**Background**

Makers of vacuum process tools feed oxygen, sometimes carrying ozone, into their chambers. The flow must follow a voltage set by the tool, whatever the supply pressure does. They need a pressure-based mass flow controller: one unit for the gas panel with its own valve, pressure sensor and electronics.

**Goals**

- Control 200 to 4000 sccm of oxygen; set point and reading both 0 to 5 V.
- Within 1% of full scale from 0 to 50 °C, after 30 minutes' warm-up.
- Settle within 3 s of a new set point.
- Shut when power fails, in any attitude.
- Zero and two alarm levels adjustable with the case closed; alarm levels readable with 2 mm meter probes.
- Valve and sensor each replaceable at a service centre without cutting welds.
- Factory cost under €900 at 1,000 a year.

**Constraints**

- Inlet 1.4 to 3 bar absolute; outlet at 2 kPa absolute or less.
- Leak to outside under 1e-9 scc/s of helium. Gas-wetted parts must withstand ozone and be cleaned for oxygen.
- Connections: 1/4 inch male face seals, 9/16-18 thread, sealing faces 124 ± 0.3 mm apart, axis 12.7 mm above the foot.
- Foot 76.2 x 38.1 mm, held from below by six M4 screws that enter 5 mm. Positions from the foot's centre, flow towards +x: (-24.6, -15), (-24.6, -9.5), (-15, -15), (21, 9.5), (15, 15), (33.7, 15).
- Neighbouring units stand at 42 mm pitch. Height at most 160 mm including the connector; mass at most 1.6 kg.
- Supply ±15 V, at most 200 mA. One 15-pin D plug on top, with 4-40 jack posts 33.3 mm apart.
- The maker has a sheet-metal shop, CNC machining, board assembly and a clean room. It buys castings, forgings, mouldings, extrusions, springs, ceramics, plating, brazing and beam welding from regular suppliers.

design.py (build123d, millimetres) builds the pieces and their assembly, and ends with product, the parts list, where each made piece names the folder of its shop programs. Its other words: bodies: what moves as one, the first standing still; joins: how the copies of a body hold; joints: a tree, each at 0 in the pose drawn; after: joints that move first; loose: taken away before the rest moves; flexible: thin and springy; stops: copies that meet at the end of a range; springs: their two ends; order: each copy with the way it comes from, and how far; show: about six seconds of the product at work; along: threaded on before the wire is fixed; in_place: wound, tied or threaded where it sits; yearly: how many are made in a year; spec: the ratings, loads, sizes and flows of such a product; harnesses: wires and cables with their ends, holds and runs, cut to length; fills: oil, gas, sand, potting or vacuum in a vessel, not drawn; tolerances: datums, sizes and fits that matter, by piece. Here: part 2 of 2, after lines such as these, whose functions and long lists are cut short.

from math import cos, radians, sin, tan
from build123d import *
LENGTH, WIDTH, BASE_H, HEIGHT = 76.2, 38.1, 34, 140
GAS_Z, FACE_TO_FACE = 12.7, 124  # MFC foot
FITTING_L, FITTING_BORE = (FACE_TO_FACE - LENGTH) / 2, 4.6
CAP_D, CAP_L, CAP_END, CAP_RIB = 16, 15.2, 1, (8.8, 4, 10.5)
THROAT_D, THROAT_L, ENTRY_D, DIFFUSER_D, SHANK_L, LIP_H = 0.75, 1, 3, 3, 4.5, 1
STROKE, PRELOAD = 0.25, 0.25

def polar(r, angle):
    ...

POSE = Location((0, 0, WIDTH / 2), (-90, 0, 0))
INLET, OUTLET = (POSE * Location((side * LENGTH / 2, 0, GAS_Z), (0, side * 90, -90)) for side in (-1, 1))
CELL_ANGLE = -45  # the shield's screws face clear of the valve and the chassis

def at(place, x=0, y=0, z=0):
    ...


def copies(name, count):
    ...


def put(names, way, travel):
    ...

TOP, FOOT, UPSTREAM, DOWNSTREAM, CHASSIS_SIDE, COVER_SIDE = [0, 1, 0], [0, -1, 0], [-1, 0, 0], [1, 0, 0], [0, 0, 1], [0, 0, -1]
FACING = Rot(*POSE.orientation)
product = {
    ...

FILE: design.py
    "order": [
        {"put": ["Base-1"]}, put("Nozzle-1", DOWNSTREAM, 15), put("Fitting-1", UPSTREAM, 10), put("Fitting-2", DOWNSTREAM, 10),
        put("Seat-1", TOP, 20), put(["Valve gasket-1", "Sensor gasket-1"], TOP, 10),
        {"group": "header", "steps": [{"put": ["Reference cover-1"]}, put("Pinch tube-1", TOP, 15), put(["Lead pin-3", "Lead pin-4"], FOOT, 20)]},
        {"group": "lid", "steps": [
            {"put": ["@header"]}, put(copies("Glass bead", 2), TOP, 15), put(copies("Lead pin", 2), FOOT, 20), put("Getter-1", FOOT, 15),
            put(copies("Contact spring", 2), FOOT, 15)]},
        # The gap is gauged by its capacitance before the lid goes on; the bake on the pump fires the getter
        {"group": "sensor", "steps": [
            {"put": ["Sensor body-1"]},
            *[put(name, TOP, 10) for name in ("Baffle-1", "Diaphragm-1", "Reference ring-1", "Shim-1", "Electrode disc-1", "Wave spring-1", "@lid")]]},
        put("@sensor", TOP, 10), put(copies("Sensor screw", 4), FOOT, 45),
        {"group": "plunger", "steps": [{"put": ["Plug-1"]}, put("Flat spring-1", TOP, 10), put("Armature-1", TOP, 10)]},
        # A jig centres the plunger in the sleeve while both springs are welded; its polished anvil coins the pad parallel to the collar as it is staked
        {"group": "valve", "steps": [
            {"put": ["Sleeve-1"]}, put("@plunger", FOOT, 25), put("Guide spring-1", TOP, 10), put("Core-1", TOP, 10), put("Pad-1", FOOT, 5)]},
        put("@valve", TOP, 45), put("Valve flange-1", TOP, 55), put(copies("Valve screw", 4), FOOT, 45), put("Coil spacer-1", TOP, 50),
        {"group": "coil", "steps": [{"put": ["Bobbin-1"]}, {"put": ["Coil-1"], "in_place": "wound"}]},
        put("@coil", TOP, 50), put("Valve housing-1", TOP, 50),
        put("Sensor board-1", TOP, 25), put("Shield-1", TOP, 35),
        *[put(f"Shield screw-{i + 1}", at(FACING, *polar(side, CELL_ANGLE)), 4.5) for i, side in enumerate((-1, 1))],
        {"group": "chassis", "steps": [{"put": ["Chassis-1"]}, put(copies("Standoff", 4), CHASSIS_SIDE, 20)]},
        put("@chassis", TOP, 55), put(copies("Chassis screw", 2), TOP, 45), put("Core screw-1", TOP, 10),
        {"group": "board", "steps": [{"put": ["Main board-1"]}, put(copies("Test jack", 3), CHASSIS_SIDE, 10), put("D connector-1", COVER_SIDE, 10)]},
        put("@board", COVER_SIDE, 35), put(copies("Board screw", 4), COVER_SIDE, 30),
        put("Cover-1", TOP, 115), put("Cover screw-1", UPSTREAM, 10), put("Cover screw-2", DOWNSTREAM, 10), put(copies("Jack post", 2), TOP, 15),
        put("Cap-1", UPSTREAM, 20), put("Cap-2", DOWNSTREAM, 20),
    ],
    "show": [{"move": {"inlet cap": 25, "outlet cap": 25}, "seconds": 1.5}, {"move": {"valve": STROKE}, "seconds": 1},
             {"move": {"valve": 0.07}, "seconds": 1}, {"move": {"valve": 0}, "seconds": 1}, {"move": {"inlet cap": 0, "outlet cap": 0}, "seconds": 1.5}],
    "spec": {
        # The 30 volts are +15 and -15 about a common
        "size": [FACE_TO_FACE + 2 * CAP_END, None, WIDTH], "grams": 1400, "volts": 30, "watts": 2.5, "bar": 3, "range_c": [0, 50], "meets": ["O2", "O3"],
        "mates": [["Fitting-1", "face seal 1/4 male", at(INLET, z=FITTING_L), UPSTREAM], ["Fitting-2", "face seal 1/4 male", at(OUTLET, z=FITTING_L), DOWNSTREAM],
                  ["Base-1", "MFC foot", at(POSE), FOOT]],
        "wetted": ["Base-1", "Fitting-1", "Fitting-2", "Nozzle-1", "Seat-1", "Pad-1", "Plug-1", "Flat spring-1", "Guide spring-1", "Armature-1",
                   "Sleeve-1", "Core-1", "Valve gasket-1", "Sensor gasket-1", "Sensor body-1", "Baffle-1", "Diaphragm-1"],
        "vacuum": ["Base-1", "Sensor body-1", "Reference cover-1"],
        "flows": [{"of": "oxygen", "bar": 3, "in": at(INLET, z=FITTING_L - 2), "out": at(OUTLET, z=FITTING_L - 2),
                   "open": {"valve": STROKE}, "shut": {"valve": 0}, "bore": THROAT_D}],
        "work": [{"drive": "valve", "by": "motor", "out": "valve", "travel": STROKE, "newtons": 2, "rated": 3.9}],
        "loads": [{"in": "Sleeve-1", "bar": 3}],
    },
}
